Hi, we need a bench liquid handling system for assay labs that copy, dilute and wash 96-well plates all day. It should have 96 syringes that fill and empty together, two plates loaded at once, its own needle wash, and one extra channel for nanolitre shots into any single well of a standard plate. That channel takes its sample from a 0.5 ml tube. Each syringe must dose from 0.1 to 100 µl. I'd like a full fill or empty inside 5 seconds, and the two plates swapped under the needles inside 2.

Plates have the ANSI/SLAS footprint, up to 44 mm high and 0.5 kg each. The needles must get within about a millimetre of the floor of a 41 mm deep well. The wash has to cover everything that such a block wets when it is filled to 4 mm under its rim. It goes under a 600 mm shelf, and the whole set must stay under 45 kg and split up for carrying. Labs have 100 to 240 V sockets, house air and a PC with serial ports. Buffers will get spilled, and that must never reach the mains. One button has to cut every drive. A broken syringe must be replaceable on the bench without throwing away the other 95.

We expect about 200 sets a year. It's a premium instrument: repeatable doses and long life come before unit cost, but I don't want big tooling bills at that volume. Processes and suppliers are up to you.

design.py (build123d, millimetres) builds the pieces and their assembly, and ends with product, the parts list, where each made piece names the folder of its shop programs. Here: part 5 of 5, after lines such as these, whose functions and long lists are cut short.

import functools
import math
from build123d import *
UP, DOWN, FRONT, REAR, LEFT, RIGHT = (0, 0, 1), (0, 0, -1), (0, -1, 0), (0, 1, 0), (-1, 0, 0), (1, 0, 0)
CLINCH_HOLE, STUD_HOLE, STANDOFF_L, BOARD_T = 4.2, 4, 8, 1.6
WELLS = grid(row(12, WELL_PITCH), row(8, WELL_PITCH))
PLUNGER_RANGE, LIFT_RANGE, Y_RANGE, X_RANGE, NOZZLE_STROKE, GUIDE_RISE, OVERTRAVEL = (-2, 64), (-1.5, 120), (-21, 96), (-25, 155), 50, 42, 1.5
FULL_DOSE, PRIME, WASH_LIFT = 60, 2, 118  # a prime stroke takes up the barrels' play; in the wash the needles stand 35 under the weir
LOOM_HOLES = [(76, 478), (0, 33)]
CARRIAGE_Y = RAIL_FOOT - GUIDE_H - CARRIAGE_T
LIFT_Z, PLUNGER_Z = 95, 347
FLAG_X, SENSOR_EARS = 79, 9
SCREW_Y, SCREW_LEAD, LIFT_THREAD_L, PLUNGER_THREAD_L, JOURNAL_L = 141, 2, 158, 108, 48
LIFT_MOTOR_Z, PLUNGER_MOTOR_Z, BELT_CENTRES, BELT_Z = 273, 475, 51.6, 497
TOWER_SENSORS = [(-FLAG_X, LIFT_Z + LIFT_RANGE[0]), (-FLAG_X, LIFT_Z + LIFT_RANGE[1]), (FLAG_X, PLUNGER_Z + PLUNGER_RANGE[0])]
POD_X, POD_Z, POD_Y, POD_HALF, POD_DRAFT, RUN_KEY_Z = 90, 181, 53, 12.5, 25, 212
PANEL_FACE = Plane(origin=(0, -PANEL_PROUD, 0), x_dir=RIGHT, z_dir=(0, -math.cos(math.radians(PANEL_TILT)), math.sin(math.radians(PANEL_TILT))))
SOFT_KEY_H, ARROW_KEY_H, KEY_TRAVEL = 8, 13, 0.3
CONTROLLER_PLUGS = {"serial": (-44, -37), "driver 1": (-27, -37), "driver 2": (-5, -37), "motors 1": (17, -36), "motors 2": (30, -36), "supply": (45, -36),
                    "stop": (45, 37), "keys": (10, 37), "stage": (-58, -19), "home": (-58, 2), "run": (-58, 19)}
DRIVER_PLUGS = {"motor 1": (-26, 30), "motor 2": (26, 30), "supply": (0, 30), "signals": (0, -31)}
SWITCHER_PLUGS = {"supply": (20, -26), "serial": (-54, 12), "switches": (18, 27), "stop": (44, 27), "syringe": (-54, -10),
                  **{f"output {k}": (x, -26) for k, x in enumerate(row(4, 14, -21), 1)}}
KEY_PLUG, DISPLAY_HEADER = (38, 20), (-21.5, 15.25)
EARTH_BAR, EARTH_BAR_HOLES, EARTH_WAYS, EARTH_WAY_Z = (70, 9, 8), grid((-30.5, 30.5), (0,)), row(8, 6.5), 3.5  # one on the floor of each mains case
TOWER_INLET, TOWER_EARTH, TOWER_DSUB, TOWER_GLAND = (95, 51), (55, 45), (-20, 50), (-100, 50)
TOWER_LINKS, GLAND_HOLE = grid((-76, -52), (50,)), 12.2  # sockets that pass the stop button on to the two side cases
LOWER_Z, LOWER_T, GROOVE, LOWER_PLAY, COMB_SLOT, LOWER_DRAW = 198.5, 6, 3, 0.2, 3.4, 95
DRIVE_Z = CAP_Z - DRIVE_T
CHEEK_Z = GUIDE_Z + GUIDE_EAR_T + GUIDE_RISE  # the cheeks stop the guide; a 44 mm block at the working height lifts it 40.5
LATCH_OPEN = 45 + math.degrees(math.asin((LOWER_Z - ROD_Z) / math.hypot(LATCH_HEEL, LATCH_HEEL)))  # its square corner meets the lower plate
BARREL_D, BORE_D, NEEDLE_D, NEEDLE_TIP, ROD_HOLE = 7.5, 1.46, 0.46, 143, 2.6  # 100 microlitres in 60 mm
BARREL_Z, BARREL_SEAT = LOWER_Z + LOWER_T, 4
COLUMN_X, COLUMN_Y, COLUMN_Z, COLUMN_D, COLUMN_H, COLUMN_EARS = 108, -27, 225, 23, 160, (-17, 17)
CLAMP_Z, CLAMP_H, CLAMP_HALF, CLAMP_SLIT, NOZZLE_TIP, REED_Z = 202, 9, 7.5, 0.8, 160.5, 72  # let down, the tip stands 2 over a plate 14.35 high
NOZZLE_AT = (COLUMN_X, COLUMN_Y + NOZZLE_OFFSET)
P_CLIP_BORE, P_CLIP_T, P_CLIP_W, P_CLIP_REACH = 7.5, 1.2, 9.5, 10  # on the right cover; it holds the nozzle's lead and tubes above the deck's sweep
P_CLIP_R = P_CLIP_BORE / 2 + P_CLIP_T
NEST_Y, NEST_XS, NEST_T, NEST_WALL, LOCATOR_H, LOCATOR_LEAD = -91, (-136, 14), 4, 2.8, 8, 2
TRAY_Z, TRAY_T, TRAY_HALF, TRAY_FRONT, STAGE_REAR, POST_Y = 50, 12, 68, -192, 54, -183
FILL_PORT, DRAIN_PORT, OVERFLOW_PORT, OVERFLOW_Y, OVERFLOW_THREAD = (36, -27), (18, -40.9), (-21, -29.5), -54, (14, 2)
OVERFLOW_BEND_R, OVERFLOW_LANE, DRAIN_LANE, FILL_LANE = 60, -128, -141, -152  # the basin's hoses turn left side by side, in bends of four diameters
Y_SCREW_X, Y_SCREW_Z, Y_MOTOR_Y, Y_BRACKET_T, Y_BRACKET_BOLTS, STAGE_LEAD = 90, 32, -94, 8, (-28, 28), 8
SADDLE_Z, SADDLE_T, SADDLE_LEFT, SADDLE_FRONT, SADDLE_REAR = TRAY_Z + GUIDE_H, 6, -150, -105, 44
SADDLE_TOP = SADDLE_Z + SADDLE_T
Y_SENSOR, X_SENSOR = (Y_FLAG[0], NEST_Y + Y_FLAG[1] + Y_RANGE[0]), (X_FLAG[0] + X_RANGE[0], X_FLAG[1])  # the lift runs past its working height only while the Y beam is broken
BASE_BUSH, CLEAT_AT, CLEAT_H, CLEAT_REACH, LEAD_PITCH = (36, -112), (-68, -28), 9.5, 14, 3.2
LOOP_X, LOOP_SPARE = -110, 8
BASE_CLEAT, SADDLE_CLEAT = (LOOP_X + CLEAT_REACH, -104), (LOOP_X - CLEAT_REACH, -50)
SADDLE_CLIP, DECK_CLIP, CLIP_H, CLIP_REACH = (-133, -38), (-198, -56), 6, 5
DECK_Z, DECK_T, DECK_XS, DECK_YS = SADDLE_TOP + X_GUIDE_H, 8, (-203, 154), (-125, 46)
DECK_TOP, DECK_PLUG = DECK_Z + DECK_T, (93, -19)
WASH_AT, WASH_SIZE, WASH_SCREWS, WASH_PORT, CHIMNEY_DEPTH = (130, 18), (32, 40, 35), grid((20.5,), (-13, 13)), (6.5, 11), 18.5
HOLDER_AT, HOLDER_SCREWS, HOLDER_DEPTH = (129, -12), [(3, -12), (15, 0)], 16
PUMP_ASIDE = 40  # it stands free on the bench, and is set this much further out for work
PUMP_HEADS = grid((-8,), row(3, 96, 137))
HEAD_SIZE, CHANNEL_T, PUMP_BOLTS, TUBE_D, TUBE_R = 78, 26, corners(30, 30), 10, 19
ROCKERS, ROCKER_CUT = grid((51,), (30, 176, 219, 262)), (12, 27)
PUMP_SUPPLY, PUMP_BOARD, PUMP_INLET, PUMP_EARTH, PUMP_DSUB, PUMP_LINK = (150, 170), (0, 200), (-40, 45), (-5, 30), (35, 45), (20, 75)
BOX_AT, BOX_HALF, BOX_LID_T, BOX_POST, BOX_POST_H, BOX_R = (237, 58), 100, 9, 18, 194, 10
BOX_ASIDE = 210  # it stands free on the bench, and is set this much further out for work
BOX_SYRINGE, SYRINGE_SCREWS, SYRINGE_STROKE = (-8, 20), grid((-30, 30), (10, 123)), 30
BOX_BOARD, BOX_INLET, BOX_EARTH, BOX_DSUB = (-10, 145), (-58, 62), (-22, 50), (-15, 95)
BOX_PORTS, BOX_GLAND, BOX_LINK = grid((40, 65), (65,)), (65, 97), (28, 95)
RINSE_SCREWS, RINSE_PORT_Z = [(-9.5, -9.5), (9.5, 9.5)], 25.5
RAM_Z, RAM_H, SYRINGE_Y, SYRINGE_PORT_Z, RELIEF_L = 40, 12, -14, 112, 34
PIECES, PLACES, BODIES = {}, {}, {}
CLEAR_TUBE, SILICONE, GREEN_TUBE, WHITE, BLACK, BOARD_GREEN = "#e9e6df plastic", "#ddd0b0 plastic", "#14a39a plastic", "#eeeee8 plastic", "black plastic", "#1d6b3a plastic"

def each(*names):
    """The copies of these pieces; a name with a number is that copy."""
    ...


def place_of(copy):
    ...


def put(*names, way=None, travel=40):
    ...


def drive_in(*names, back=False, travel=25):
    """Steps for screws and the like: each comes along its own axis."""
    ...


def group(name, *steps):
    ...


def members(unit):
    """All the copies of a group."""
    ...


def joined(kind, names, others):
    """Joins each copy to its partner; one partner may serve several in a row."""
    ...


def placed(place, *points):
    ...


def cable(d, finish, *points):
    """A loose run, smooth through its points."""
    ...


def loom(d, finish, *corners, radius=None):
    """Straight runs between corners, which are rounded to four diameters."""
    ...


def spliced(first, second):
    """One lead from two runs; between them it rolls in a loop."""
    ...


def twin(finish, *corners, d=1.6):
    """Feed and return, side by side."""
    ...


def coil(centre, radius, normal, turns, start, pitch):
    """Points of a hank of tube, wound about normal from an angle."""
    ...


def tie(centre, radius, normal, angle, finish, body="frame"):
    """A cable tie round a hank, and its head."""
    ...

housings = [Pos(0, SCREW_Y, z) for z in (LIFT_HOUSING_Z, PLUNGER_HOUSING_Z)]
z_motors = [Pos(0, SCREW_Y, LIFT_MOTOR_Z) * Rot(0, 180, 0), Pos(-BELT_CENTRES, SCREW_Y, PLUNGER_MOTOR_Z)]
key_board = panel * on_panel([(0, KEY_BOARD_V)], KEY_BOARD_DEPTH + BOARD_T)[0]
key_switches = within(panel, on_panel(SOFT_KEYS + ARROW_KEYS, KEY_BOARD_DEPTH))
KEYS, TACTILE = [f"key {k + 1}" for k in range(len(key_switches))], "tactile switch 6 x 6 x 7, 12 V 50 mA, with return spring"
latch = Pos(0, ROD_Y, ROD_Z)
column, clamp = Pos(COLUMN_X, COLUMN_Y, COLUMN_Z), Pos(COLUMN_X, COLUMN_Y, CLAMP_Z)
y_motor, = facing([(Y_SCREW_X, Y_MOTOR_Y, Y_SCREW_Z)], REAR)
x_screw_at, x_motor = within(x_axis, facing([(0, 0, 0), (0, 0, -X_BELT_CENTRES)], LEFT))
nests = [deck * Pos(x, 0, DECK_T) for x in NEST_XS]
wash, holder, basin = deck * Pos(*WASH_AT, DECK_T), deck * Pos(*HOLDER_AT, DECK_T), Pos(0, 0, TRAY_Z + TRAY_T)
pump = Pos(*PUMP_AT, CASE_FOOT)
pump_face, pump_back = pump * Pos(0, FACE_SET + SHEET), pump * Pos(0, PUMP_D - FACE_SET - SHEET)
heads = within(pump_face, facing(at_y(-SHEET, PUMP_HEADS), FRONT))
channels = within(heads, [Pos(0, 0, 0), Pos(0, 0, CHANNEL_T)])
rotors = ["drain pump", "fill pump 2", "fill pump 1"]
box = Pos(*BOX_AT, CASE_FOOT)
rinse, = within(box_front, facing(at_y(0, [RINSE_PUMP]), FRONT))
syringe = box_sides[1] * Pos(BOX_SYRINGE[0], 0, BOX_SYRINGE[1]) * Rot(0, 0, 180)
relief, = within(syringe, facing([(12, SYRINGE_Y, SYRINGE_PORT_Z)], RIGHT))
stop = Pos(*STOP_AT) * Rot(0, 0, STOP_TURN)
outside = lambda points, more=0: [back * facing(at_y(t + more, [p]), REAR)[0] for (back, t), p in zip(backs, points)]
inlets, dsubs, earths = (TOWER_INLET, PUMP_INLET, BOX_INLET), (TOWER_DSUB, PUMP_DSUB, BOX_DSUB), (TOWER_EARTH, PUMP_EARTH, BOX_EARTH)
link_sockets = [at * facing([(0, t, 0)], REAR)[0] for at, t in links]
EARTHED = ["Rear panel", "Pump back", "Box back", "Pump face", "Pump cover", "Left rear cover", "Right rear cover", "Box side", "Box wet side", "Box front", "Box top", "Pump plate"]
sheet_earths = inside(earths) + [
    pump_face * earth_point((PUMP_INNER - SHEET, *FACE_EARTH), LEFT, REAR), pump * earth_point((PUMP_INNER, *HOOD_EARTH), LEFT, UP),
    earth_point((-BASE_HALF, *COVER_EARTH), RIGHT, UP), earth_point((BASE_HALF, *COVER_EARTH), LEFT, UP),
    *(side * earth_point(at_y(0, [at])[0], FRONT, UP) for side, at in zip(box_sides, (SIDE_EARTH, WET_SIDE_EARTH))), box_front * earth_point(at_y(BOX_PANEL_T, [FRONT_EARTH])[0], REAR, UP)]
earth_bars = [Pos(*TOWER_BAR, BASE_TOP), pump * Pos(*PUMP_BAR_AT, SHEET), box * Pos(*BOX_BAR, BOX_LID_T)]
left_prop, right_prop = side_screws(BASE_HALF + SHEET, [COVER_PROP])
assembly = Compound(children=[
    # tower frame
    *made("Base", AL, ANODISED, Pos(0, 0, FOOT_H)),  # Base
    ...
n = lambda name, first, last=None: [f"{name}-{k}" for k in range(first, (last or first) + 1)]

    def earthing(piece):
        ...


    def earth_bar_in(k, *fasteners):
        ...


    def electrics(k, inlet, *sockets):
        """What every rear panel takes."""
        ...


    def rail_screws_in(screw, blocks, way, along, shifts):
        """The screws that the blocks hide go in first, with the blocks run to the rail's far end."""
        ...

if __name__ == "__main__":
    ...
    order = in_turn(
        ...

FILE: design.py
        # The head is turned over while the barrels go in, one by one, and the lower plate is slid in over them
        group("head", put("Head back"), drive_in("Cheek dowel"), put("Left cheek", "Right cheek", way=FRONT), drive_in("Cheek screw", "Plate dowel"), put("Guide bush", "Open bush", way=UP),
              put("Middle plate", way=UP, travel=70), drive_in("Head post"), put("Upper plate", way=UP), drive_in("Post screw"),
              put("Barrel", "Needle", way=DOWN, travel=120), put("Lower plate", way=FRONT, travel=LOWER_DRAW),
              group("latch", put("Latch rod"), put("Latch", way=RIGHT, travel=80), drive_in("Latch screw")), put("@latch", way=FRONT), drive_in("Rod screw"),
              put("Needle guide", way=DOWN), put("Shield", way=FRONT, travel=100), drive_in("Shield screw"), drive_in("Guide post", travel=65),
              put("Nozzle bracket", way=RIGHT), drive_in("Bracket screw"), put("Nozzle cylinder", "Nozzle rod", way=UP), put("Reed switch", way=UP), put("Column", way=UP, travel=110), drive_in("Column screw"),
              put("Nose nut", way=DOWN), put("Rod nut", way=DOWN), put("Nozzle clamp", way=DOWN), put("Nozzle valve", way=UP, travel=55), drive_in("Valve screw"),
              group("mount", put("Head mount"), drive_in("Mount dowel")), put("@mount", way=REAR)),
        put("@head", way=FRONT, travel=170), drive_in("Head bolt", travel=80),
        # The drive plate is dowelled and bolted to its carriage before the plungers go in, one by one
        group("drive plate", put("Drive plate"), drive_in(*n("Arm foot dowel", 3, 4)), put("Arm bracket-2", way=UP), drive_in(*n("Arm foot bolt", 4, 6)), put("Upper shutter", way=UP, travel=70), drive_in("Upper shutter screw")),
        put("@drive plate", way=FRONT, travel=150), drive_in(*n("Arm bolt", 5, 8), travel=45), put("Plunger", "Plunger tip", way=UP, travel=112), put("Cap plate", way=UP, travel=20), drive_in("Cap screw"),
        group("stage", put("Lift tray"), drive_in("Tray dowel", *n("Arm foot dowel", 1, 2)), put("Arm bracket-1", way=UP), drive_in(*n("Arm foot bolt", 1, 3)), put("Lower shutter", way=FRONT), drive_in("Lower shutter screw"),
              put("Stage base", way=DOWN), put("Cleat", "Loop cleat-1", "Cable bush", way=DOWN), drive_in("Tray screw", *n("Cleat screw", 1, 2), "Y datum pin"), put("Home switch-4", way=UP), drive_in(*n("Switch screw", 7, 8)),
              group("basin", put("Wash basin"), drive_in("Basin barb", "Overflow barb")), put("@basin", way=UP, travel=60),
              put("Y rail", "Y block", way=UP), rail_screws_in("Y rail screw", ["Y block"], UP, REAR, (118, 107)),
              group("saddle", put("Saddle"), put("Stop pin-1", "Y flag", "Loop cleat-2", way=DOWN), put("Buffer-1", way=DOWN), put("Home switch-5", "Cable clip-1", way=UP),
                    drive_in(*n("Switch screw", 9, 10), "Cleat screw-3", "Clip screw-1"), put("X rail", "X block", way=UP), drive_in("X block screw"),
                    put("X screw", "X nut", way=UP),
                    group("x end", put("X end block"), put("X bearing outer-2", "X bearing inner-2", way=LEFT)), {"put": ["@x end"], "path": [[4.5, 0, 0], [0, 0, 30]]}, drive_in("X end screw"),
                    group("x drive", put("X motor plate"), put("X bearing outer-1", "X bearing inner-1", way=RIGHT), put("X motor", "X rotor", way=RIGHT), drive_in("X motor screw")),
                    put("@x drive", way=LEFT, travel=60), drive_in("X plate screw"), put("X screw pulley", "X motor pulley", way=LEFT), drive_in("X pulley screw"), {"put": ["X belt-1"], "in_place": "wound"}),
              put("@saddle", way=UP, travel=70), drive_in("Y block screw"),
              group("y drive", put("Y motor bracket"), put("Y motor", "Y screw", "Y nut", way=FRONT, travel=150), drive_in("Y motor screw", travel=14), put("Y nut bracket", way=REAR, travel=120), drive_in("Y nut screw", travel=110)),
              put("@y drive", way=DOWN, travel=70), drive_in("Y bracket screw", "Saddle screw"),
              group("deck", put("Deck"), put("Stop pin-2", "X flag", "X datum pin", "Cable clip-2", way=DOWN), put("Buffer-2", way=DOWN), drive_in("Clip screw-2")),
              put("@deck", way=UP), drive_in("Deck screw", "X nut screw", "Deck plug"), put("Nest", way=UP), drive_in("Nest screw"),
              group("bar", put("Sensor bar"), drive_in("Plate sensor")), put("@bar", way=UP), drive_in("Bar screw"),
              put("Wash block", "Tube holder", way=UP), drive_in("Block screw", "Wash barb"), put("Support post", way=DOWN), put("Post nut-2", way=DOWN, travel=55), put("Post nut-1", way=DOWN), put("Post foot", way=DOWN)),
        put("@stage", way=FRONT, travel=200), drive_in(*n("Arm bolt", 1, 4), travel=45), put("Reservoir", way=UP, travel=15),
        group("rear", put("Rear panel"), drive_in("Rear nut"), drive_in(*n("Standoff", 1, 12), back=True), put("Heat bar", way=FRONT), drive_in("Heat bar screw"), put("Heat pad", way=FRONT),
              put("Controller board", "Driver board", "Supply-1", way=FRONT), drive_in("Heat pad screw", *n("Board screw", 1, 12), *n("Supply screw", 1, 2), "Gland-1"), drive_in("Gland nut-1"), electrics(1, "Inlet-1", 1, 2)),
        put("@rear", way=REAR, travel=60), drive_in("Rear panel screw"), drive_in("Cover spacer"),
        *([group(cover.lower(), put(cover), earthing(cover)), put("@" + cover.lower(), way=way, travel=130)] for cover, way in (("Left rear cover", LEFT), ("Right rear cover", RIGHT))), put("Bundle clip", way=RIGHT), drive_in("Rear cover screw", "Spacer screw"),
        group("pump module", put("Pump chassis"), drive_in("Seam nut"), drive_in("Earth bar stud", back=True), put("Pump foot", way=DOWN), put("Foot nut", way=UP), earth_bar_in(2, "Earth bar nut"), put("Supply-2", way=RIGHT), drive_in(*n("Supply screw", 3, 4)),
              group("pump face", put("Pump plate"), earthing("Pump plate"), put("Gearmotor", "Gearmotor shaft", way=REAR), drive_in("Gearmotor screw"),
                    group("face sheet", put("Pump face"), drive_in("Face nut"), earthing("Pump face")), put("@face sheet", way=FRONT), drive_in("Face screw", "Rocker"), put("Rocker boot", way=REAR),
                    put("Pump housing", "Pump rotor", "Pump tube", way=FRONT), drive_in("Tube clamp"), put("Pump bar", way=FRONT), drive_in("Pump screw", travel=70)),
              put("@pump face", way=FRONT, travel=140),
              group("pump back", put("Pump back"), drive_in("Back nut"), drive_in(*n("Standoff", 13, 16), back=True), put("Switching board-1", way=FRONT), drive_in(*n("Board screw", 13, 16)), electrics(2, "Inlet-2", 3)),
              put("@pump back", way=REAR), drive_in("Chassis screw"),
              group("pump cover", put("Pump cover"), earthing("Pump cover"), put("Filter guard", way=RIGHT), drive_in("Fan screw", travel=50), put("Fan", way=LEFT), put("Wire guard", way=LEFT), drive_in("Fan nut")),
              {"put": ["@pump cover"], "path": [[0, 0, 22], [160, 0, 0]]}, drive_in("Cover screw", "Seam screw")),
        put("@pump module", way=LEFT, travel=60),
        group("dispenser box", put("Box floor"), earth_bar_in(3, *n("Earth bar screw", 3, 4)), put("Box post", "Supply-3", "Air valve", way=UP), drive_in("Floor screw", "Box supply screw", "Air valve screw"),
              put("Box foot", way=DOWN), group("box side", put("Box side"), earthing("Box side")), put("@box side", way=UP, travel=200),
              group("wet side", put("Syringe pump", "Syringe ram"), put("Syringe gasket", way=RIGHT), group("wet panel", put("Box wet side"), earthing("Box wet side")), put("@wet panel", way=RIGHT),
                    drive_in("Syringe pump screw", "Relief valve")),
              put("@wet side", way=UP, travel=200),
              group("box back", put("Box back"), drive_in(*n("Standoff", 17, 20), back=True), put("Switching board-2", way=FRONT), drive_in(*n("Board screw", 17, 20), "Air port", "Gland-2"), drive_in("Port nut", "Gland nut-2"), electrics(3, "Box inlet-1", 4)),
              put("@box back", way=UP, travel=200),
              group("box front", put("Box front"), earthing("Box front"), put("Rinse pump", way=REAR), put("Rinse pump nut", "Box lamp", way=FRONT), put("Rinse head", way=FRONT), put("Rinse cap", way=FRONT), drive_in("Rinse screw", "Rinse barb", travel=30)),
              put("@box front", way=UP, travel=200), group("box top", put("Box top"), earthing("Box top")), put("@box top", way=UP), drive_in("Lid screw")),
        put("@dispenser box", way=RIGHT, travel=60),
        group("stop box", put("Stop base"), drive_in("Gland-3"), drive_in("Gland nut-3"), group("stop lid", put("Stop lid"), put("Stop switch", "Stop button", way=UP, travel=50), put("Stop nut", way=DOWN)), put("@stop lid", way=UP, travel=50), drive_in("Stop screw", travel=35)),
        put("@stop box", way=UP))

    ASIDE = {"pump module": PUMP_ASIDE, "dispenser box": BOX_ASIDE}
    for unit in (step for step in order if step.get("group") in ASIDE):
        BODIES[unit["group"]] = [copy for copy in members(unit) if copy in BODIES["frame"]]
        BODIES["frame"] = [copy for copy in BODIES["frame"] if copy not in BODIES[unit["group"]]]

    joins = [
        *joined("press", ["Base dowel"], ["Base"]), *joined("press", ["Mount dowel"], ["Head mount"]), *joined("press", ["Carriage flag"], ["Carriage"]),
        *joined("press", ["Carriage dowel"], ["Carriage"]), *joined("press", ["Arm foot dowel"], ["Lift tray", "Drive plate"]), *joined("press", ["Cheek dowel"], ["Head back"]),
        *joined("press", ["Plate dowel"], ["Left cheek", "Right cheek"]), *joined("press", ["Guide bush"], ["Left cheek", "Right cheek"]), *joined("press", ["Open bush"], ["Left cheek", "Right cheek"]),
        *joined("press", ["Tray dowel"], ["Lift tray"]), *joined("press", ["Y datum pin"], ["Stage base"]), *joined("press", ["X datum pin"], ["Deck"]),
        *joined("press", ["Stop pin"], ["Saddle", "Deck"]), *joined("press", ["Buffer"], ["Stop pin"]),
        ["Nozzle clamp-1", "Nozzle valve-1", "clamp"], ["Reed switch-1", "Nozzle cylinder-1", "clamp"],
        ["Y flag-1", "Saddle-1", "press"], *joined("press", ["Cable bush"], ["Stage base"]), *joined("press", ["Loom bush"], ["Upright"]), ["X flag-1", "Deck-1", "press"],
        *joined("press", ["Z bearing outer"], ["Bearing housing"]), *joined("press", ["Z bearing inner"], ["Lead screw", "Short lead screw"]),
        *joined("press", ["X bearing outer"], ["X motor plate", "X end block"]), *joined("press", ["X bearing inner"], ["X screw"]),
        ["Coupling-1", "Lead screw-1", "clamp"], ["Coupling-1", "Z rotor-1", "clamp"],
        *joined("glue", ["Left side block", "Right side block"], ["Front shell"]), *joined("snap", ["Run switch"], ["Front shell"]),
        *joined("solder", ["Key switch", "Display"], ["Key board"]), *joined("glue", ["Key button"], ["Soft key", "Arrow key"]),
        *joined("press", ["Earth stud"], EARTHED[:len(sheet_earths)]), *joined("press", ["Rear nut", *n("Standoff", 1, 12)], ["Rear panel"]), *joined("press", ["Face nut"], ["Pump face"]),
        *joined("press", ["Seam nut", "Earth bar stud"], ["Pump chassis"]), ["Rocker boot-1", "Rocker-1", "press"],
        *joined("press", ["Back nut", *n("Standoff", 13, 16)], ["Pump back"]), *joined("press", n("Standoff", 17, 20), ["Box back"]),
        *joined("snap", ["Inlet", "Box inlet"], ["Rear panel", "Pump back", "Box back"]), *joined("snap", ["Rocker"], ["Pump face"]), ["Box lamp-1", "Box front-1", "snap"],
        *joined("clamp", ["Tube clamp"], ["Pump tube"]), ["Wash basin-1", "Lift tray-1", "rests"], ["Reservoir-1", "Nest-2", "rests"]]

    slide = lambda name, on, moves, at, axis, limits, **more: {"name": name, "type": "slide", "on": on, "moves": moves, "at": at, "axis": axis, "range": limits, **more}
    hinge = lambda name, on, place: {"name": name, "type": "hinge", "on": on, "moves": name, "at": place.position, "axis": Plane(place).z_dir}
    stop_at = lambda joint, limits, *pair: [{"joint": joint, "at": end, "between": pair} for end in limits]
    WORK_LIFT = NEEDLE_TIP - DECK_TOP - NEST_T - 3.5  # the needles' tips stand just over the wells' floor
    TUBE_LIFT = 3.5  # the nozzle's tip stands just over its tube's floor, and a 44 mm block still passes under the guide
    under_nozzle = lambda x, y: {"stage x": NOZZLE_AT[0] - x, "stage y": NOZZLE_AT[1] - NEST_Y - y}

    # Wiring inside the cases
    def plug(board, plugs, name):
        return tuple((board * Pos(*plugs[name], BOARD_T + 6)).position)

    def across(start, end, y, *between):
        """From one terminal on a rear panel to another, by a run at a depth y in front of them."""
        return start, (start[0], y, start[2]), *between, (end[0], y, end[2]), end

    def bonds(body, case, bar, *runs):
        """Earth wires from the bar's ways: each run is its way, the side that it leaves by and how far, and its further corners."""
        out = lambda way, reach: placed(bar, (EARTH_WAYS[way - 1], math.copysign(1, reach), EARTH_WAY_Z), (EARTH_WAYS[way - 1], reach, EARTH_WAY_Z))
        return [loom(2, EARTH_WIRE, body, *out(way, reach), *placed(case, *corners)) for way, reach, corners in runs]

    def wired(body, case, *runs):
        """A run without a diameter is a pair of wires."""
        return [wire for d, finish, corners in runs for wire in ([loom(d, finish, body, *placed(case, *corners))] if d else twin(finish, body, *placed(case, *corners)))]

    def service_loop(start, y, k):
        """Down the tower, through the upright and the shell's slot, and in a slack loop to the cleat under the stage."""
        x, z = LEAD_PITCH * k, LOOM_HOLES[1][1] + 3.1 * k
        lane = CLEAT_AT[0] - CLEAT_REACH - x
        return start, (start[0], y, start[2]), (0, y, z), (0, 88, z), (-39, 48.5, z), (-150 - x, 48.5, z), (-150 - x, 18 - x, z - 4), "lift", (lane, 18 - x, z - 4), (lane, -8, 36), (lane, -46, 36)

    def saddle_loop(finish, k, start, *on_saddle):
        """Round to the cleat under the stage base, and from that to the saddle's in a loop that rolls between the left rail and the X motor."""
        x, turn_y, held = LOOP_X + LEAD_PITCH * (k - 0.5), BASE_CLEAT[1] - 22 + LEAD_PITCH * k, NEST_Y + SADDLE_CLEAT[1] + 5
        bend = held + Y_RANGE[1] / 2 + LOOP_SPARE
        return spliced(loom(3, finish, *start, (start[-1][0], turn_y, 36), (x, turn_y, 36), (x, bend, 36)), loom(3, finish, "saddle", (x, bend, 60), *on_saddle))

    controller, upper, lower = (place_of(copy) for copy in each("Controller board", "Driver board"))
    main = lambda name: plug(controller, CONTROLLER_PLUGS, name)
    z_driver, xy_driver = (functools.partial(plug, board, DRIVER_PLUGS) for board in (upper, lower))
    pump_board, box_board = (functools.partial(plug, case.inverse() * place_of(copy), SWITCHER_PLUGS) for case, copy in zip((pump, box), each("Switching board")))
    WIRE, GREY_WIRE, TAN_WIRE, RED_WIRE, EARTH_WIRE = "black rubber", "#55595c plastic", "#cdbf9c plastic", "#b02a22 plastic", "#8fae2c plastic"
    ON_PUMP, ON_BOX = ASIDE
    tower_wiring = [
        *bonds("frame", Pos(), earth_bars[0],
               (8, 50, [(95, 255, 41), (95, 273.5, 41)]),  # the inlet's earth pin
               (7, 26, [(55, 231, 112), (72.5, 258, 112), (72.5, 282, 112)]),  # supply
               (6, 57, [(49, 262, 72), (55, 295.4, 72), (55, 295.4, 60)]),  # rear panel
               *((way, 20, [(x, 225, 150), (side * 96, 226, 165), (side * 96, 215, 40), (side * 96, 195, 40), (side * 100, 195, 150), (side * 119.4, 215, 150), (side * 119.4, 215, 60)])
                 for way, x, side in ((5, 42, 1), (1, 16, -1)))),  # rear covers
        loom(5, WIRE, *across((100, 273.5, 58), (72.5, 282, 100), 250)),
        *(loom(3, GREY_WIRE, *across((TOWER_GLAND[0], 280, TOWER_GLAND[1]), (x, 289.5, z), y)) for (x, z), y in zip(TOWER_LINKS, (268, 262))),
        loom(4, RED_WIRE, *across((72.5, 282, 160), main("supply"), 256)),
        loom(3, RED_WIRE, *across(main("motors 1"), z_driver("supply"), 266)), loom(3, RED_WIRE, *across(main("motors 2"), xy_driver("supply"), 258)),
        loom(3, GREY_WIRE, *across(main("driver 1"), z_driver("signals"), 264)), loom(3, GREY_WIRE, *across(main("driver 2"), xy_driver("signals"), 250)),
        loom(3, GREY_WIRE, *across((TOWER_DSUB[0], 289, TOWER_DSUB[1]), main("serial"), 256)),
        loom(4, WIRE, *across(z_driver("motor 1"), (-BELT_CENTRES, 175.2, PLUNGER_MOTOR_Z - 49), 210)), loom(4, WIRE, *across(z_driver("motor 2"), (0, 175.2, LIFT_MOTOR_Z + 49), 210)),
        loom(4, GREY_WIRE, *placed(key_board, (*KEY_PLUG, -6), (*KEY_PLUG, -20)), (76, 80, 478), (76, 246, 478), *across(main("keys"), main("keys"), 246)[2:]),
        *(loom(2.5, GREY_WIRE, (x * 85.5 / FLAG_X, 97.4, z), (x * 101 / FLAG_X, 97.4, z), (x * 101 / FLAG_X, y, z), *across(main("home"), main("home"), y)[2:]) for (x, z), y in zip(TOWER_SENSORS, (250, 246, 242))),
        *(loom(3.5, WIRE, (side * 91, 70, RUN_KEY_Z), (side * 91, 78, RUN_KEY_Z), (side * 105, 95, RUN_KEY_Z), (side * 105, 238, RUN_KEY_Z), *across(main("run"), main("run"), 238)[2:]) for side in (-1, 1))]
    bush_x, bush_y = BASE_BUSH
    out_y, back_y = (NEST_Y + y - CLIP_REACH for _, y in (SADDLE_CLIP, DECK_CLIP))  # the two lanes of the loop between saddle and deck
    deck_bend = DECK_CLIP[0] + 4 + X_RANGE[1] / 2 + LOOP_SPARE
    inner_x, outer_x, groove_z = LOOP_X + LEAD_PITCH / 2, LOOP_X - LEAD_PITCH / 2, SADDLE_TOP - 1.7
    stage_wiring = [
        loom(3, WIRE, *service_loop(xy_driver("motor 1"), 222, -1), (-78.8, -125, 32), (35, -122, Y_SCREW_Z), (63, -122, Y_SCREW_Z)),
        saddle_loop(WIRE, 1, service_loop(xy_driver("motor 2"), 228, 1), (inner_x, -162, 60), (-122, -162, 44), (-122, -137, 44)),
        spliced(saddle_loop(TAN_WIRE, 0, service_loop(main("stage"), 233, 0), (outer_x, -160, 60), (-168, -160, 56), (-168, out_y, 56), (-168, out_y, 75), (deck_bend, out_y, 75)),
                loom(3, TAN_WIRE, "deck", (deck_bend, back_y, 79), (-218, back_y, 79), (-218, -148, 94), (-150, -148, 94), (-138, -146, 96))),
        loom(2.5, GREY_WIRE, "lift", (-82, -90, 36), (-66, bush_y, 37), (bush_x - 15, bush_y, 28), (bush_x, bush_y, 28), (bush_x, bush_y, 54), (bush_x, -168, 52), (Y_SENSOR[0] + 6.5, Y_SENSOR[1], 52)),
        loom(2.5, GREY_WIRE, "saddle", (-168, out_y - 9, 56), (-166, out_y, 58), (-166, out_y, groove_z), (X_SENSOR[0] - 28, out_y, groove_z), (X_SENSOR[0] - 12, out_y - 1, SADDLE_TOP + 2.5)),
        loom(2.5, GREY_WIRE, "deck", (-134, -146, 96), (-120, -148, 94), (0, -148, 94), (12, -146, 96))]
    pump_wiring = bonds(
        ON_PUMP, pump, earth_bars[1],
        (1, 42, [(-40, 206, 35), (-40, 228.5, 35)]),  # the inlet's earth pin
        (2, -22, [(-21, 149, 97), (-57.5, 149, 97)]),  # supply
        (4, 55, [(-5, 215, 60), (-5, 250.4, 60), (-5, 250.4, 45)]),  # back
        (5, -110, [(35, 40, 50), (35, 32, 95), (35, 10.6, 95), (35, 10.6, 80)]),  # pump plate
        (6, -80, [(60, 55, 75), (69.4, 45, 75), (69.4, 28, 75)]),  # face
        (8, 45, [(38, 212, 30), (45, 205, 280), (70.9, 225, 280), (70.9, 225, 145)])) + [*wired(  # cover
        ON_PUMP, pump,
        (3, GREY_WIRE, across((PUMP_LINK[0], 244.5, PUMP_LINK[1]), pump_board("stop"), 214)),
        (5, WIRE, [(-44, 228.5, 52), (-44, 190, 52), (-30, 135, 97), (-57.5, 135, 97)]),
        (4, RED_WIRE, [(-57.5, 185, 97), (-15, 185, 97), (40, 180, 16), (40, 90, 14), (51, 55, 26.5), (51, 22.5, 26.5)]),
        (4, RED_WIRE, [(51, 22.5, 33.5), (51, 60, 33.5), (30, 105, 90), (30, 140, 174), (20, 200, 174), pump_board("supply")]),
        *((None, RED_WIRE, across(pump_board(f"output {k}"), (x, 124.4, z), 140 + 10 * k)) for k, (x, z) in enumerate(PUMP_HEADS, 1)),
        (None, RED_WIRE, [pump_board("output 4"), (0, 210, 174), (60, 165, 140), (60, 165, 109.4)]),
        *((None, GREY_WIRE, across((x, 21.9, z), pump_board("switches"), 60 + 40 * k)[:2] + ((18, 210, 227), pump_board("switches"))) for k, (x, z) in enumerate(ROCKERS[1:])),
        (3, GREY_WIRE, across((35, 244, 45), pump_board("serial"), 218)))]
    box_wiring = bonds(
        ON_BOX, box, earth_bars[2],
        (1, 22, [(26, -43, 50), (-58, 35, 61), (-58, 72.4, 61)]),  # the inlet's earth pin
        (2, 36, [(22, -29, 24), (22, 40, 24), (22, 60, 50), (-14, 80, 50), (-14, 80, 25)]),  # supply
        (3, 14, [(42, -51, 62), (5, -30, 72), (-22, 55, 86), (-22, 93.8, 86), (-22, 93.8, 74)]),  # back
        (4, -16, [(49, -81, 100), (-60, -50, 100), (-72, 0, 185), (-93.8, 0, 185), (-93.8, 0, 84)]),  # left side
        (5, -22, [(55, -87, 125), (-20, -70, 125), (-70, -72, 185), (-70, -93.8, 185), (-70, -93.8, 74)]),  # front
        (6, 24, [(62, -41, 135), (10, -35, 140), (5, -35, 188), (-15, -20, 188), (-15, -10, 90), (5, 10, 90), (8, 30, 192), (50, 55, 196), (50, 88, 200.4), (15, 88, 200.4)]),  # top
        (8, 16, [(78, -40, 190), (93.8, -60, 190), (93.8, -60, 84)])) + [*wired(  # wet side
        ON_BOX, box,
        (5, WIRE, [(-52, 72.4, 80), (-52, 45, 80), (-34, 50, 50), (-34, 80, 50), (-34, 80, 25)]),
        (4, RED_WIRE, [(6, 80, 25), (6, 80, 60), (10, 56, 90), (10, 56, 128), box_board("supply")]),
        (None, RED_WIRE, across(box_board("output 1"), (51, -19, 172), 46)),
        (None, RED_WIRE, [box_board("output 2"), (-38, 40, 128), (66, 55, 100), (66, 55, 58.4)]),
        (None, RED_WIRE, [box_board("output 4"), (-10, 30, 128), (-30, -20, 110), (-55, -75, 70), (-55, -76, 40), (-55, -83, 34)]),
        (3, GREY_WIRE, across((BOX_DSUB[0], 87.4, BOX_DSUB[1] + BOX_LID_T), box_board("serial"), 52)),
        (3, GREY_WIRE, across((BOX_LINK[0], 88.4, BOX_LINK[1] + BOX_LID_T), box_board("stop"), 62)),
        (4, GREY_WIRE, [box_board("syringe"), (-64, 8, 144), (16.4, 8, 144)]),
        (2.5, GREY_WIRE, [(65, 80, 106), (65, 66, 106), (60, 62, 181), (8, 62, 181), box_board("switches")]),
        (4, GREEN_TUBE, [(51, 59, 23), (36, 59, 23), (36, 59, 74), (40, 72, 74), (40, 86.4, 74)]),
        (4, GREEN_TUBE, [(51, 51, 23), (30, 51, 23), (30, 40, 74), (50, 40, 74), (65, 70, 74), (65, 86.4, 74)]))]

    # Cords and tubes on the bench
    def mains_cord(body, inlet, *way):
        x, y, z = (inlet * Pos(0, -12, 0)).position
        return [loom(15, WIRE, body, (x, y - 2, z), (x, y + 38, z)), loom(7, WIRE, body, (x, y + 30, z), (x, y + 75, z), *way, radius=30)]

    def coupling_at(body, start, end, d=16):
        """A quick coupling, with its O-ring near the free end."""
        ring = [tuple(Vector(end) + (Vector(start) - Vector(end)).normalized() * back) for back in (6, 3.5)]
        return [loom(d, WHITE, body, start, end), loom(d + 0.6, BLACK, body, *ring)]

    def stop_link(body, socket, plug, *way):
        """A plugged two-core lead from a side case to the tower."""
        ends = [placed(at, (0, 0, 11), (0, 0, 45), (0, 0, 75)) for at in (socket, plug)]
        return [loom(15, WIRE, body, *ends[0][:2]), loom(15, WIRE, *ends[1][:2]), loom(5, GREY_WIRE, body, *ends[0][::2], *way, *ends[1][::-2], radius=25)]

    def pump_port(head, side, joint):
        """Both channels' tubes, from the head to the Y that joins them."""
        ends = [(head * Pos(-60, side * TUBE_R, CHANNEL_T * k)).position for k in (0.5, 1.5)]
        return [loom(TUBE_D, SILICONE, ON_PUMP, tuple(end), tuple(end + Vector(-24, 0, 0)), tuple(Vector(joint) + Vector(0, dy, 0)), radius=90) for end, dy in zip(ends, (4.5, -4.5))]

    JOINTS = [(-420, -42, 36), (-416, -46, 24), (-418, -42, 155), (-412, -42, 116), (-418, -44, 224), (-410, -34, 215)]
    COILS = {"fill 1 in": ((-468, -32, 142), 66, (-0.45, -0.42, 0.79), 3, 115), "fill 1 out": ((-482, 38, 158), 72, (-0.3, -0.15, 0.94), 2.6, 70),
             "fill 2 in": ((-462, -18, 78), 66, (-0.25, -0.45, 0.86), 3, 120), "fill 2 out": ((-476, -8, 58), 64, (-0.15, -0.3, 0.94), 2.4, 75),
             "waste": ((-508, -74, 28), 61, (0.05, 0.05, 1), 3.75, 70), "air": ((95, -79, 364), 38, (0.42, -0.58, 0.7), 4.6, 135)}
    wound = lambda name, pitch=8.2: coil(*COILS[name], pitch)
    BENCH = [(-379, -42, 4.1), (-350, -117, 4.1), (-277, -160, 4.1), (-192, -171, 4.1), (-133, -165, 4.1)]
    FILL_Y, AIR_TOP, SPOUT = (-90, FILL_LANE, 4.1), (97, -40, 400), [(-535, -5, 70), (-532, -55, 78), (-495, -76, 104)]
    fill_z, drain_z, overflow_z = (TRAY_Z + TRAY_T + z for _, z in (FILL_PORT, DRAIN_PORT, OVERFLOW_PORT))
    wash_tubes = [
        *(tube for k, joint in enumerate(JOINTS) for tube in pump_port(heads[k // 2], (1, -1)[k % 2], joint)),
        cable(8, CLEAR_TUBE, ON_PUMP, JOINTS[4], *wound("fill 1 in"), (-530, -27, 149)), *coupling_at(ON_PUMP, (-528, -26, 150), (-556, -40, 134)),
        cable(8, CLEAR_TUBE, ON_PUMP, JOINTS[5], *wound("fill 1 out"), (-392, 30, 110), (-386, 18, 30), *BENCH[:2], "frame", *BENCH[2:], FILL_Y),
        cable(8, CLEAR_TUBE, ON_PUMP, JOINTS[2], *wound("fill 2 in"), *SPOUT), *coupling_at(ON_PUMP, SPOUT[-1], (-468, -84, 120)),
        cable(8, CLEAR_TUBE, ON_PUMP, JOINTS[3], *wound("fill 2 out"), (-440, -84, 12), "frame", *((x + 7, y + 8, z) for x, y, z in BENCH[1:4]), (-137, -157, 4.1), FILL_Y),
        spliced(loom(8, CLEAR_TUBE, FILL_Y, (-86, FILL_LANE, 4.1)), loom(8, CLEAR_TUBE, "lift", (16, -111, 20), (FILL_PORT[0], -84, fill_z), (FILL_PORT[0], -54, fill_z))),
        spliced(cable(8, CLEAR_TUBE, ON_PUMP, JOINTS[0], (-455, -25, 18), (-455, 25, 4.1), (-400, 20, 4.1), (-360, -63, 4.1), "frame", (-282, -127, 4.1), (-194, -142, 4.1), (-115, DRAIN_LANE, 4.1), (-100, DRAIN_LANE, 4.1)),
                loom(8, CLEAR_TUBE, "lift", (-1, -110, 14), (DRAIN_PORT[0], -84, drain_z), (DRAIN_PORT[0], -54, drain_z))),
        spliced(loom(15, CLEAR_TUBE, "lift", (OVERFLOW_PORT[0], -57, overflow_z), (OVERFLOW_PORT[0], OVERFLOW_LANE, overflow_z - 6), (-83, OVERFLOW_LANE, 16), radius=OVERFLOW_BEND_R),
                cable(15, CLEAR_TUBE, (-154, -20, 7.6), (-134, 180, 7.6), (-133, 290, 7.6), (-128, 345, 7.6))),
        loom(11, BLACK, ON_PUMP, (-380, -37, 5.6), (-375, -60, 5.6)),
        cable(8, CLEAR_TUBE, ON_PUMP, JOINTS[1], *wound("waste")),
        *(part for name, angle in (("fill 1 in", 90), ("fill 1 out", 150), ("fill 2 out", 60), ("waste", 0)) for part in tie(*COILS[name][:3], angle, BLACK, ON_PUMP))]
    clipped = lambda up, out: placed(right_prop, *((along, up - P_CLIP_REACH, P_CLIP_R + out) for along in (-20, 20)))  # a lead's way through the clip, to the rear
    REED_BRANCH = (124, 60, 202)
    # The syringe pump draws the nozzle's sample, and meters it out against the nozzle valve; its inlet and its relief valve lead to the water bottle.
    nozzle_tubes = [
        loom(4, GREEN_TUBE, (COLUMN_X, COLUMN_Y, COLUMN_Z + 98), (COLUMN_X, COLUMN_Y, 401), AIR_TOP),
        cable(4, GREEN_TUBE, AIR_TOP, *wound("air", 3), (134, -28, 374), (122, 2, 345), (117, 20, 280), (128, 45, 215), (131, 70, 196)), *tie(*COILS["air"][:3], 105, WHITE), *tie(*COILS["air"][:3], -30, WHITE),
        loom(4, GREEN_TUBE, (131, 70, 196), (131, 80, 189), *clipped(-1.7, 0), (131, 350, 90), ON_BOX, *placed(box, (65, 242, 74), (65, 104.4, 74)), radius=20),
        loom(4, GREEN_TUBE, ON_BOX, *placed(box, (40, 104.4, 74), (40, 170, 74), (-10, 290, -3.9)), "frame", (110, 405, 2.1), (0, 445, 2.1), radius=25),
        loom(3.5, WIRE, ON_BOX, *placed(box, box_board("output 3"), (-24, 56, 128), (-10, 46, 116), (65, 58, 106), (65, 235, 106)), "frame", (133, 350, 150), *clipped(2, 0)[::-1], REED_BRANCH, "nozzle", (126, -20, 214), (120, -46, 214), (111, -49, 213)),
        *twin(GREY_WIRE, *placed(column, (0, 7.4, REED_Z + 9), (0, 7.4, REED_Z + 21), (0, 24, REED_Z + 21)), (118, 12, 250), (121, 24, 215), REED_BRANCH, d=1.3),
        cable(6, CLEAR_TUBE, ON_BOX, *placed(rinse, (36, 0, RINSE_PORT_Z)), (338, -66, 178), (365, -66, 175), (402, -66, 158), (432, -62, 122)), *coupling_at(ON_BOX, (430, -62, 125), (446, -60, 102)),
        cable(6, CLEAR_TUBE, ON_BOX, *placed(rinse, (0, -36, RINSE_PORT_Z), (0, -50, RINSE_PORT_Z)), (302, -66, 78), (331, -66, 30), (377, -61, 5), (420, -42, 8)), *coupling_at(ON_BOX, (418, -43, 8.1), (442, -28, 8.1)),
        loom(1.6, CLEAR_TUBE, ON_BOX, *placed(relief, (0, 0, RELIEF_L), (0, 0, RELIEF_L + 80)), *placed(box, (0, 290, 150)), "frame", (126, 360, 140), *clipped(0.2, 2.2)[::-1], (127, 60, 202),
             "nozzle", (129, -20, 214), (128, -44, 214), (124, -52, 228), (*NOZZLE_AT, 228), (*NOZZLE_AT, CLAMP_Z + CLAMP_H + 5), radius=8),
        loom(7, WHITE, "nozzle", (127, -17, 213.6), (127, -20, 214)),  # a tie holds the fine tube to the valve's lead
        loom(1.6, CLEAR_TUBE, ON_BOX, *placed(syringe, (-18, SYRINGE_Y, SYRINGE_PORT_Z), (-30, SYRINGE_Y, SYRINGE_PORT_Z)), *placed(box, (112, -22, -5), (112, 190, -5), (90, 260, -5)), radius=10),
        loom(1.6, CLEAR_TUBE, ON_BOX, *placed(relief, (0, -10, RELIEF_L / 2), (0, -80, RELIEF_L / 2)), *placed(box, (108, 60, -5), (108, 190, -5), (86, 260, -5)), radius=10),
        loom(7, WHITE, "deck", *placed(wash, (22.5, *WASH_PORT), (53, *WASH_PORT)), (178, -168, 97)), *coupling_at("deck", (178, -166, 97), (176, -199, 97), 12)]
    inlet_places = outside(inlets)
    cords = [
        *mains_cord("frame", inlet_places[0], (60, 420, 3.6), (-10, 420, 3.6)), *mains_cord(ON_PUMP, inlet_places[1], (-260, 350, 3.6), (-125, 400, 3.6), (-40, 408, 3.6)),
        *mains_cord(ON_BOX, inlet_places[2], (175, 300, 3.6), (150, 430, 3.6), (0, 432, 3.6)),
        cable(6, WIRE, ON_PUMP, *placed(pump_back, (PUMP_DSUB[0], 6.5, PUMP_DSUB[1]), (PUMP_DSUB[0], 32, PUMP_DSUB[1] + 2)), (-234, 296, 72), (-205, 300, 66), (-172, 312, 28), (-142, 335, 3.1), (-75, 392, 3.1), (-30, 395, 3.1)),
        *stop_link(ON_PUMP, link_sockets[2], link_sockets[0], (-250, 372, 2.6), "frame", (-160, 420, 2.6), (-90, 410, 20)),
        *stop_link(ON_BOX, link_sockets[3], link_sockets[1], (262, 320, 2.6), "frame", (150, 455, 2.6), (-40, 455, 2.6)),
        loom(6, GREY_WIRE, *placed(stop, (0, 10, 17), (0, 100, 17)), (-283, -118, 13), (-277, -86, 3.1), (-262, -48, 3.1), (-205, -12, 3.1), (-147, 180, 3.1), (-155, 370, 12), (-100, 370, 50), (-100, 262, 50), (-88, 262, 300), (-50, 228, 470), (45, 228, 452), main("stop"), radius=30)]

    # Rails. Each case has a fused mains inlet (100-240 V, 3 A), and a supply of 24 V 6.5 A on a two-core lead. One wire leads from the inlet's earth pin to the case's earth bar;
    #   the supply and each piece of EARTHED have a way of their own on that bar, and the wires of covers and panels have a loop that lets them be taken off.
    #   Tower: 24 V to the controller board (6.3 A fuse), which makes 5 V 1 A for the logic, the key board and the sensors.
    #   Motor rail: 24 V 6 A from the controller's relay, for all four steppers.
    #   Pump module and dispenser box: 24 V to a switching board (5 A fuse), which makes its own 5 V 0.1 A, and a drive rail of 24 V 4 A from its own relay.
    #   Each of the three relays is held through one contact of the stop button, so that the button, or a pulled link, cuts every drive; the nozzle then springs up.
    #   The computer works all three cases by their serial ports; it, the air supply, the bottles and two of the serial leads are left out
    # Loads and their cables:
    #   plunger and lift motors, 2 A: upper driver board, motor 1 and 2, 4 mm cables (tower_wiring)
    #   Y and X motors, 1.2 A: lower driver board, motor 1 and 2, 3 mm cables through the service loop; the X motor's goes on through the saddle's loop (stage_wiring)
    #   lift bottom, lift top and plunger switches: controller, "home"; red and start switches: "run"; keys and display: "keys" (tower_wiring)
    #   Y and X switches and both plate sensors: controller, "stage", one six-core lead through the saddle's and the deck's loops, with a branch to each switch (stage_wiring)
    #   stop button: a six-core grey cable through both glands; one pair to the controller's "stop", and one by each link to a switching board's "stop" (cords)
    #   three pump motors, 1 A: the pump module's drive rail, outputs 1 to 3; the fan: output 4; three rockers: "switches"; the fourth, the lowest, switches the 24 V lead from the supply to the board (pump_wiring)
    #   gear pump, air valve and nozzle valve: the box's drive rail, outputs 1 to 3; syringe pump, 0.9 A: "syringe", on the same rail; lamp: output 4 (box_wiring)
    #   the cylinder's reed switch: the box's "switches", by the nozzle valve's four-core lead (nozzle_tubes); until it reports the nozzle up, the lift stays low and the stage only steps between the right nest's wells
    #   The lead screws of the lift and the plungers lock themselves, so there are no brakes; the steppers run without encoders, and a driver that trips says so on its "signals" lead, which stops the run.
    cables = tower_wiring + stage_wiring + pump_wiring + box_wiring + wash_tubes + nozzle_tubes + cords
    passage = lambda place, start, end, bore, bar: dict(zip(("in", "out"), placed(place, start, end)), of="water", bore=bore, bar=bar)
    SEAL_DRAG = 2 * len(WELLS)
    # The pumps' rollers pinch their tubes shut; the tubes are drawn open
    flows = [passage(channels[0], (-58, TUBE_R, CHANNEL_T / 2), (-58, -TUBE_R, CHANNEL_T / 2), 4, 1), passage(rinse, (0, -36, RINSE_PORT_Z), (36, 0, RINSE_PORT_Z), 3, 2)]
    product = {
        "name": "Matrix Hydra II liquid handler with two-position stage, wash pumps and nanolitre dispenser",
        "yearly": 200,
        "pieces": PIECES,
        "bodies": BODIES,
        "joins": joins,
        "joints": [
            # Both side cases only stand on the bench, pushed up to the stage; they are set aside by hand before it runs
            slide("pump module", "frame", "pump module", pump.position, LEFT, (0, PUMP_ASIDE), loose=True),
            slide("dispenser box", "frame", "dispenser box", box.position, RIGHT, (0, BOX_ASIDE), loose=True),
            slide("plunger", "frame", "plunger", (0, CARRIAGE_Y, PLUNGER_Z), UP, PLUNGER_RANGE),
            slide("lift", "frame", "lift", (0, CARRIAGE_Y, LIFT_Z), UP, LIFT_RANGE, after={"stage y": Y_RANGE[0]}),
            slide("stage y", "lift", "saddle", (0, NEST_Y, SADDLE_Z), REAR, Y_RANGE, after=ASIDE),
            slide("stage x", "saddle", "deck", (0, NEST_Y, DECK_Z), RIGHT, X_RANGE, after={**ASIDE, "stage y": -NEST_Y}),
            slide("nozzle", "frame", "nozzle", (COLUMN_X, COLUMN_Y, COLUMN_Z), DOWN, (0, NOZZLE_STROKE)),
            slide("syringe", "dispenser box", "syringe", (syringe * Pos(0, SYRINGE_Y, RAM_Z)).position, DOWN, (0, SYRINGE_STROKE)),
            {**hinge("latch", "frame", latch * Rot(0, 90, 0)), "range": (0, LATCH_OPEN), "holds_by": ["Latch screw-1", "Latch rod-1"]},
            slide("lower plate", "frame", "lower plate", (0, 0, LOWER_Z), FRONT, (-LOWER_PLAY, LOWER_DRAW), after={"latch": LATCH_OPEN}, comes_out=True),
            slide("needle guide", "frame", "guide", (0, 0, CHEEK_Z), UP, (0, GUIDE_RISE)),
            hinge("lift screw", "frame", housings[0]), hinge("plunger screw", "frame", housings[1]), hinge("plunger motor", "frame", z_motors[1]),
            hinge("y screw", "lift", y_motor), hinge("x screw", "saddle", x_screw_at), hinge("x motor", "saddle", x_motor),
            *(hinge(name, "pump module", head) for name, head in zip(rotors, heads)),
            # The keys spring back by their switches; the run switches, rockers and stop button move inside their bought units
            *(slide(name, "frame", name, at.position, -PANEL_FACE.z_dir, (0, KEY_TRAVEL), holds_by="hand") for name, at in zip(KEYS, key_switches))],
        "stops": [
            *stop_at("plunger", PLUNGER_RANGE, "Nut block-2", "Upright-1"), *stop_at("lift", LIFT_RANGE, "Nut block-1", "Upright-1"),
            *stop_at("stage y", Y_RANGE, "Buffer-1", "Lift tray-1"), *stop_at("stage x", X_RANGE, "Buffer-2", "Saddle-1"),
            *stop_at("nozzle", (0, NOZZLE_STROKE), "Nozzle rod-1", "Nozzle cylinder-1"),
            *stop_at("needle guide", (0,), "Guide post-1", "Guide bush-1"), *stop_at("needle guide", (GUIDE_RISE,), "Needle guide-1", "Left cheek-1"),
            *stop_at("latch", (0, LATCH_OPEN), "Latch-1", "Lower plate-1"), *stop_at("lower plate", (-LOWER_PLAY,), "Lower plate-1", "Head back-1"),
            *stop_at("syringe", (0, SYRINGE_STROKE), "Syringe ram-1", "Syringe pump-1"),
            *(end for name, cap, button, switch in zip(KEYS, each("Soft key", "Arrow key"), each("Key button"), each("Key switch"))
              for end in stop_at(name, (0,), cap, "Panel-1") + stop_at(name, (KEY_TRAVEL,), button, switch))],
        "couples": [
            {"follows": "lift screw", "drive": "lift", "ratio": -360 / SCREW_LEAD, "between": ["Lead screw-1", "Lead nut-1"], "unit": True},
            {"follows": "plunger screw", "drive": "plunger", "ratio": -360 / SCREW_LEAD, "between": ["Short lead screw-1", "Lead nut-2"], "unit": True},
            {"follows": "plunger motor", "drive": "plunger screw", "between": ["Small pulley-1", "Large pulley-1"], "belt": "Plunger belt-1"},
            {"follows": "y screw", "drive": "stage y", "ratio": -360 / STAGE_LEAD, "between": ["Y screw-1", "Y nut-1"], "unit": True},
            {"follows": "x screw", "drive": "stage x", "ratio": 360 / STAGE_LEAD, "between": ["X screw-1", "X nut-1"], "unit": True},
            {"follows": "x motor", "drive": "x screw", "between": ["X motor pulley-1", "X screw pulley-1"], "belt": "X belt-1"}],
        "followers": [{"joint": "needle guide", "between": ["Needle guide-1", "Reservoir-1", "Nest-1", "Wash basin-1"], "toward": -1}],
        # Forces are the motors' running torque through screws of 30% (Tr12x2) and 55% (Tr8x8) efficiency; the cylinder works at 2 bar against its spring
        "drives": [
            {"joint": "plunger", "by": ["Z motor-2", "Z rotor-2"], "rated": 500, "peak": 900, "speed": 15},
            {"joint": "lift", "by": ["Z motor-1", "Z rotor-1"], "rated": 300, "peak": 600, "speed": 30},
            {"joint": "stage y", "by": ["Y motor-1", "Y screw-1"], "rated": 50, "peak": 90, "speed": 100},
            {"joint": "stage x", "by": ["X motor-1", "X rotor-1"], "rated": 45, "peak": 85, "speed": 120},
            {"joint": "nozzle", "by": ["Nozzle cylinder-1", "Nozzle rod-1"], "rated": 10, "peak": 11, "speed": 30},
            {"joint": "syringe", "by": ["Syringe pump-1", "Syringe ram-1"], "rated": 60, "peak": 90, "speed": 25},
            *({"joint": name, "by": [f"Gearmotor-{k}", f"Gearmotor shaft-{k}"], "rated": 0.6, "peak": 1.8, "speed": 1200} for k, name in enumerate(rotors, 1))],
        "tools": [{"on": "Nest-2", "at": nests[1].position + Vector(0, 0, NEST_T), "payload_kg": 0.5}, {"on": "Nest-1", "at": nests[0].position + Vector(0, 0, NEST_T), "payload_kg": 0.5}],
        "carries": [{"on": ["Nest-1", "Nest-2"], "newtons": 10}],
        "cables": cables,
        "order": order,
        # The head draws from the reservoir and doses over the left nest; the nozzle draws from its tube, stays down while the right nest steps under it, and is rinsed; then the needles are washed.
        "show": [{"move": move, "seconds": seconds} for seconds, move in (
            (0.4, ASIDE),
            (0.5, {"stage x": -NEST_XS[1], "stage y": -NEST_Y}), (0.4, {"lift": WORK_LIFT}), (0.6, {"plunger": FULL_DOSE + PRIME}), (0.1, {"plunger": FULL_DOSE}), (0.3, {"lift": 0}),
            (0.5, {"stage x": -NEST_XS[0]}), (0.4, {"lift": WORK_LIFT}), (0.6, {"plunger": 0}), (0.3, {"lift": 0}),
            (0.5, under_nozzle(*HOLDER_AT)), (0.3, {"nozzle": NOZZLE_STROKE, "lift": TUBE_LIFT}), (0.2, {"syringe": SYRINGE_STROKE - 2}), (0.2, {"nozzle": 0, "lift": 0}),
            (0.3, under_nozzle(NEST_XS[1] + WELLS[-1][0], WELLS[-1][1])), (0.2, {"nozzle": NOZZLE_STROKE}),
            *((0.1, {**under_nozzle(NEST_XS[1] + x, y), "syringe": SYRINGE_STROKE - 2 - 3 * k}) for k, (x, y) in enumerate(WELLS[:-6:-1], 1)), (0.2, {"nozzle": 0}),
            (0.3, under_nozzle(*WASH_AT)), (0.3, {"nozzle": NOZZLE_STROKE, "lift": TUBE_LIFT}), (0.2, {"syringe": 0}), (0.2, {"nozzle": 0, "lift": 0}),
            (0.4, {"stage y": Y_RANGE[0] + OVERTRAVEL, "fill pump 1": 720}), (0.6, {"lift": WASH_LIFT}), (0.2, {"drain pump": 360}), (0.2, {"fill pump 2": 360}), (0.6, {"lift": 0, "drain pump": 1080}))],
        "spec": {"grams": 38000, "volts": 230, "watts": 300, "flows": flows,
                 "loads": [{"on": "Drive plate-1", "newtons": SEAL_DRAG, "way": UP, "at": (0, 0, DRIVE_Z)}, {"on": "Lower plate-1", "newtons": SEAL_DRAG, "way": DOWN, "at": (0, 0, BARREL_Z)}]},
    }
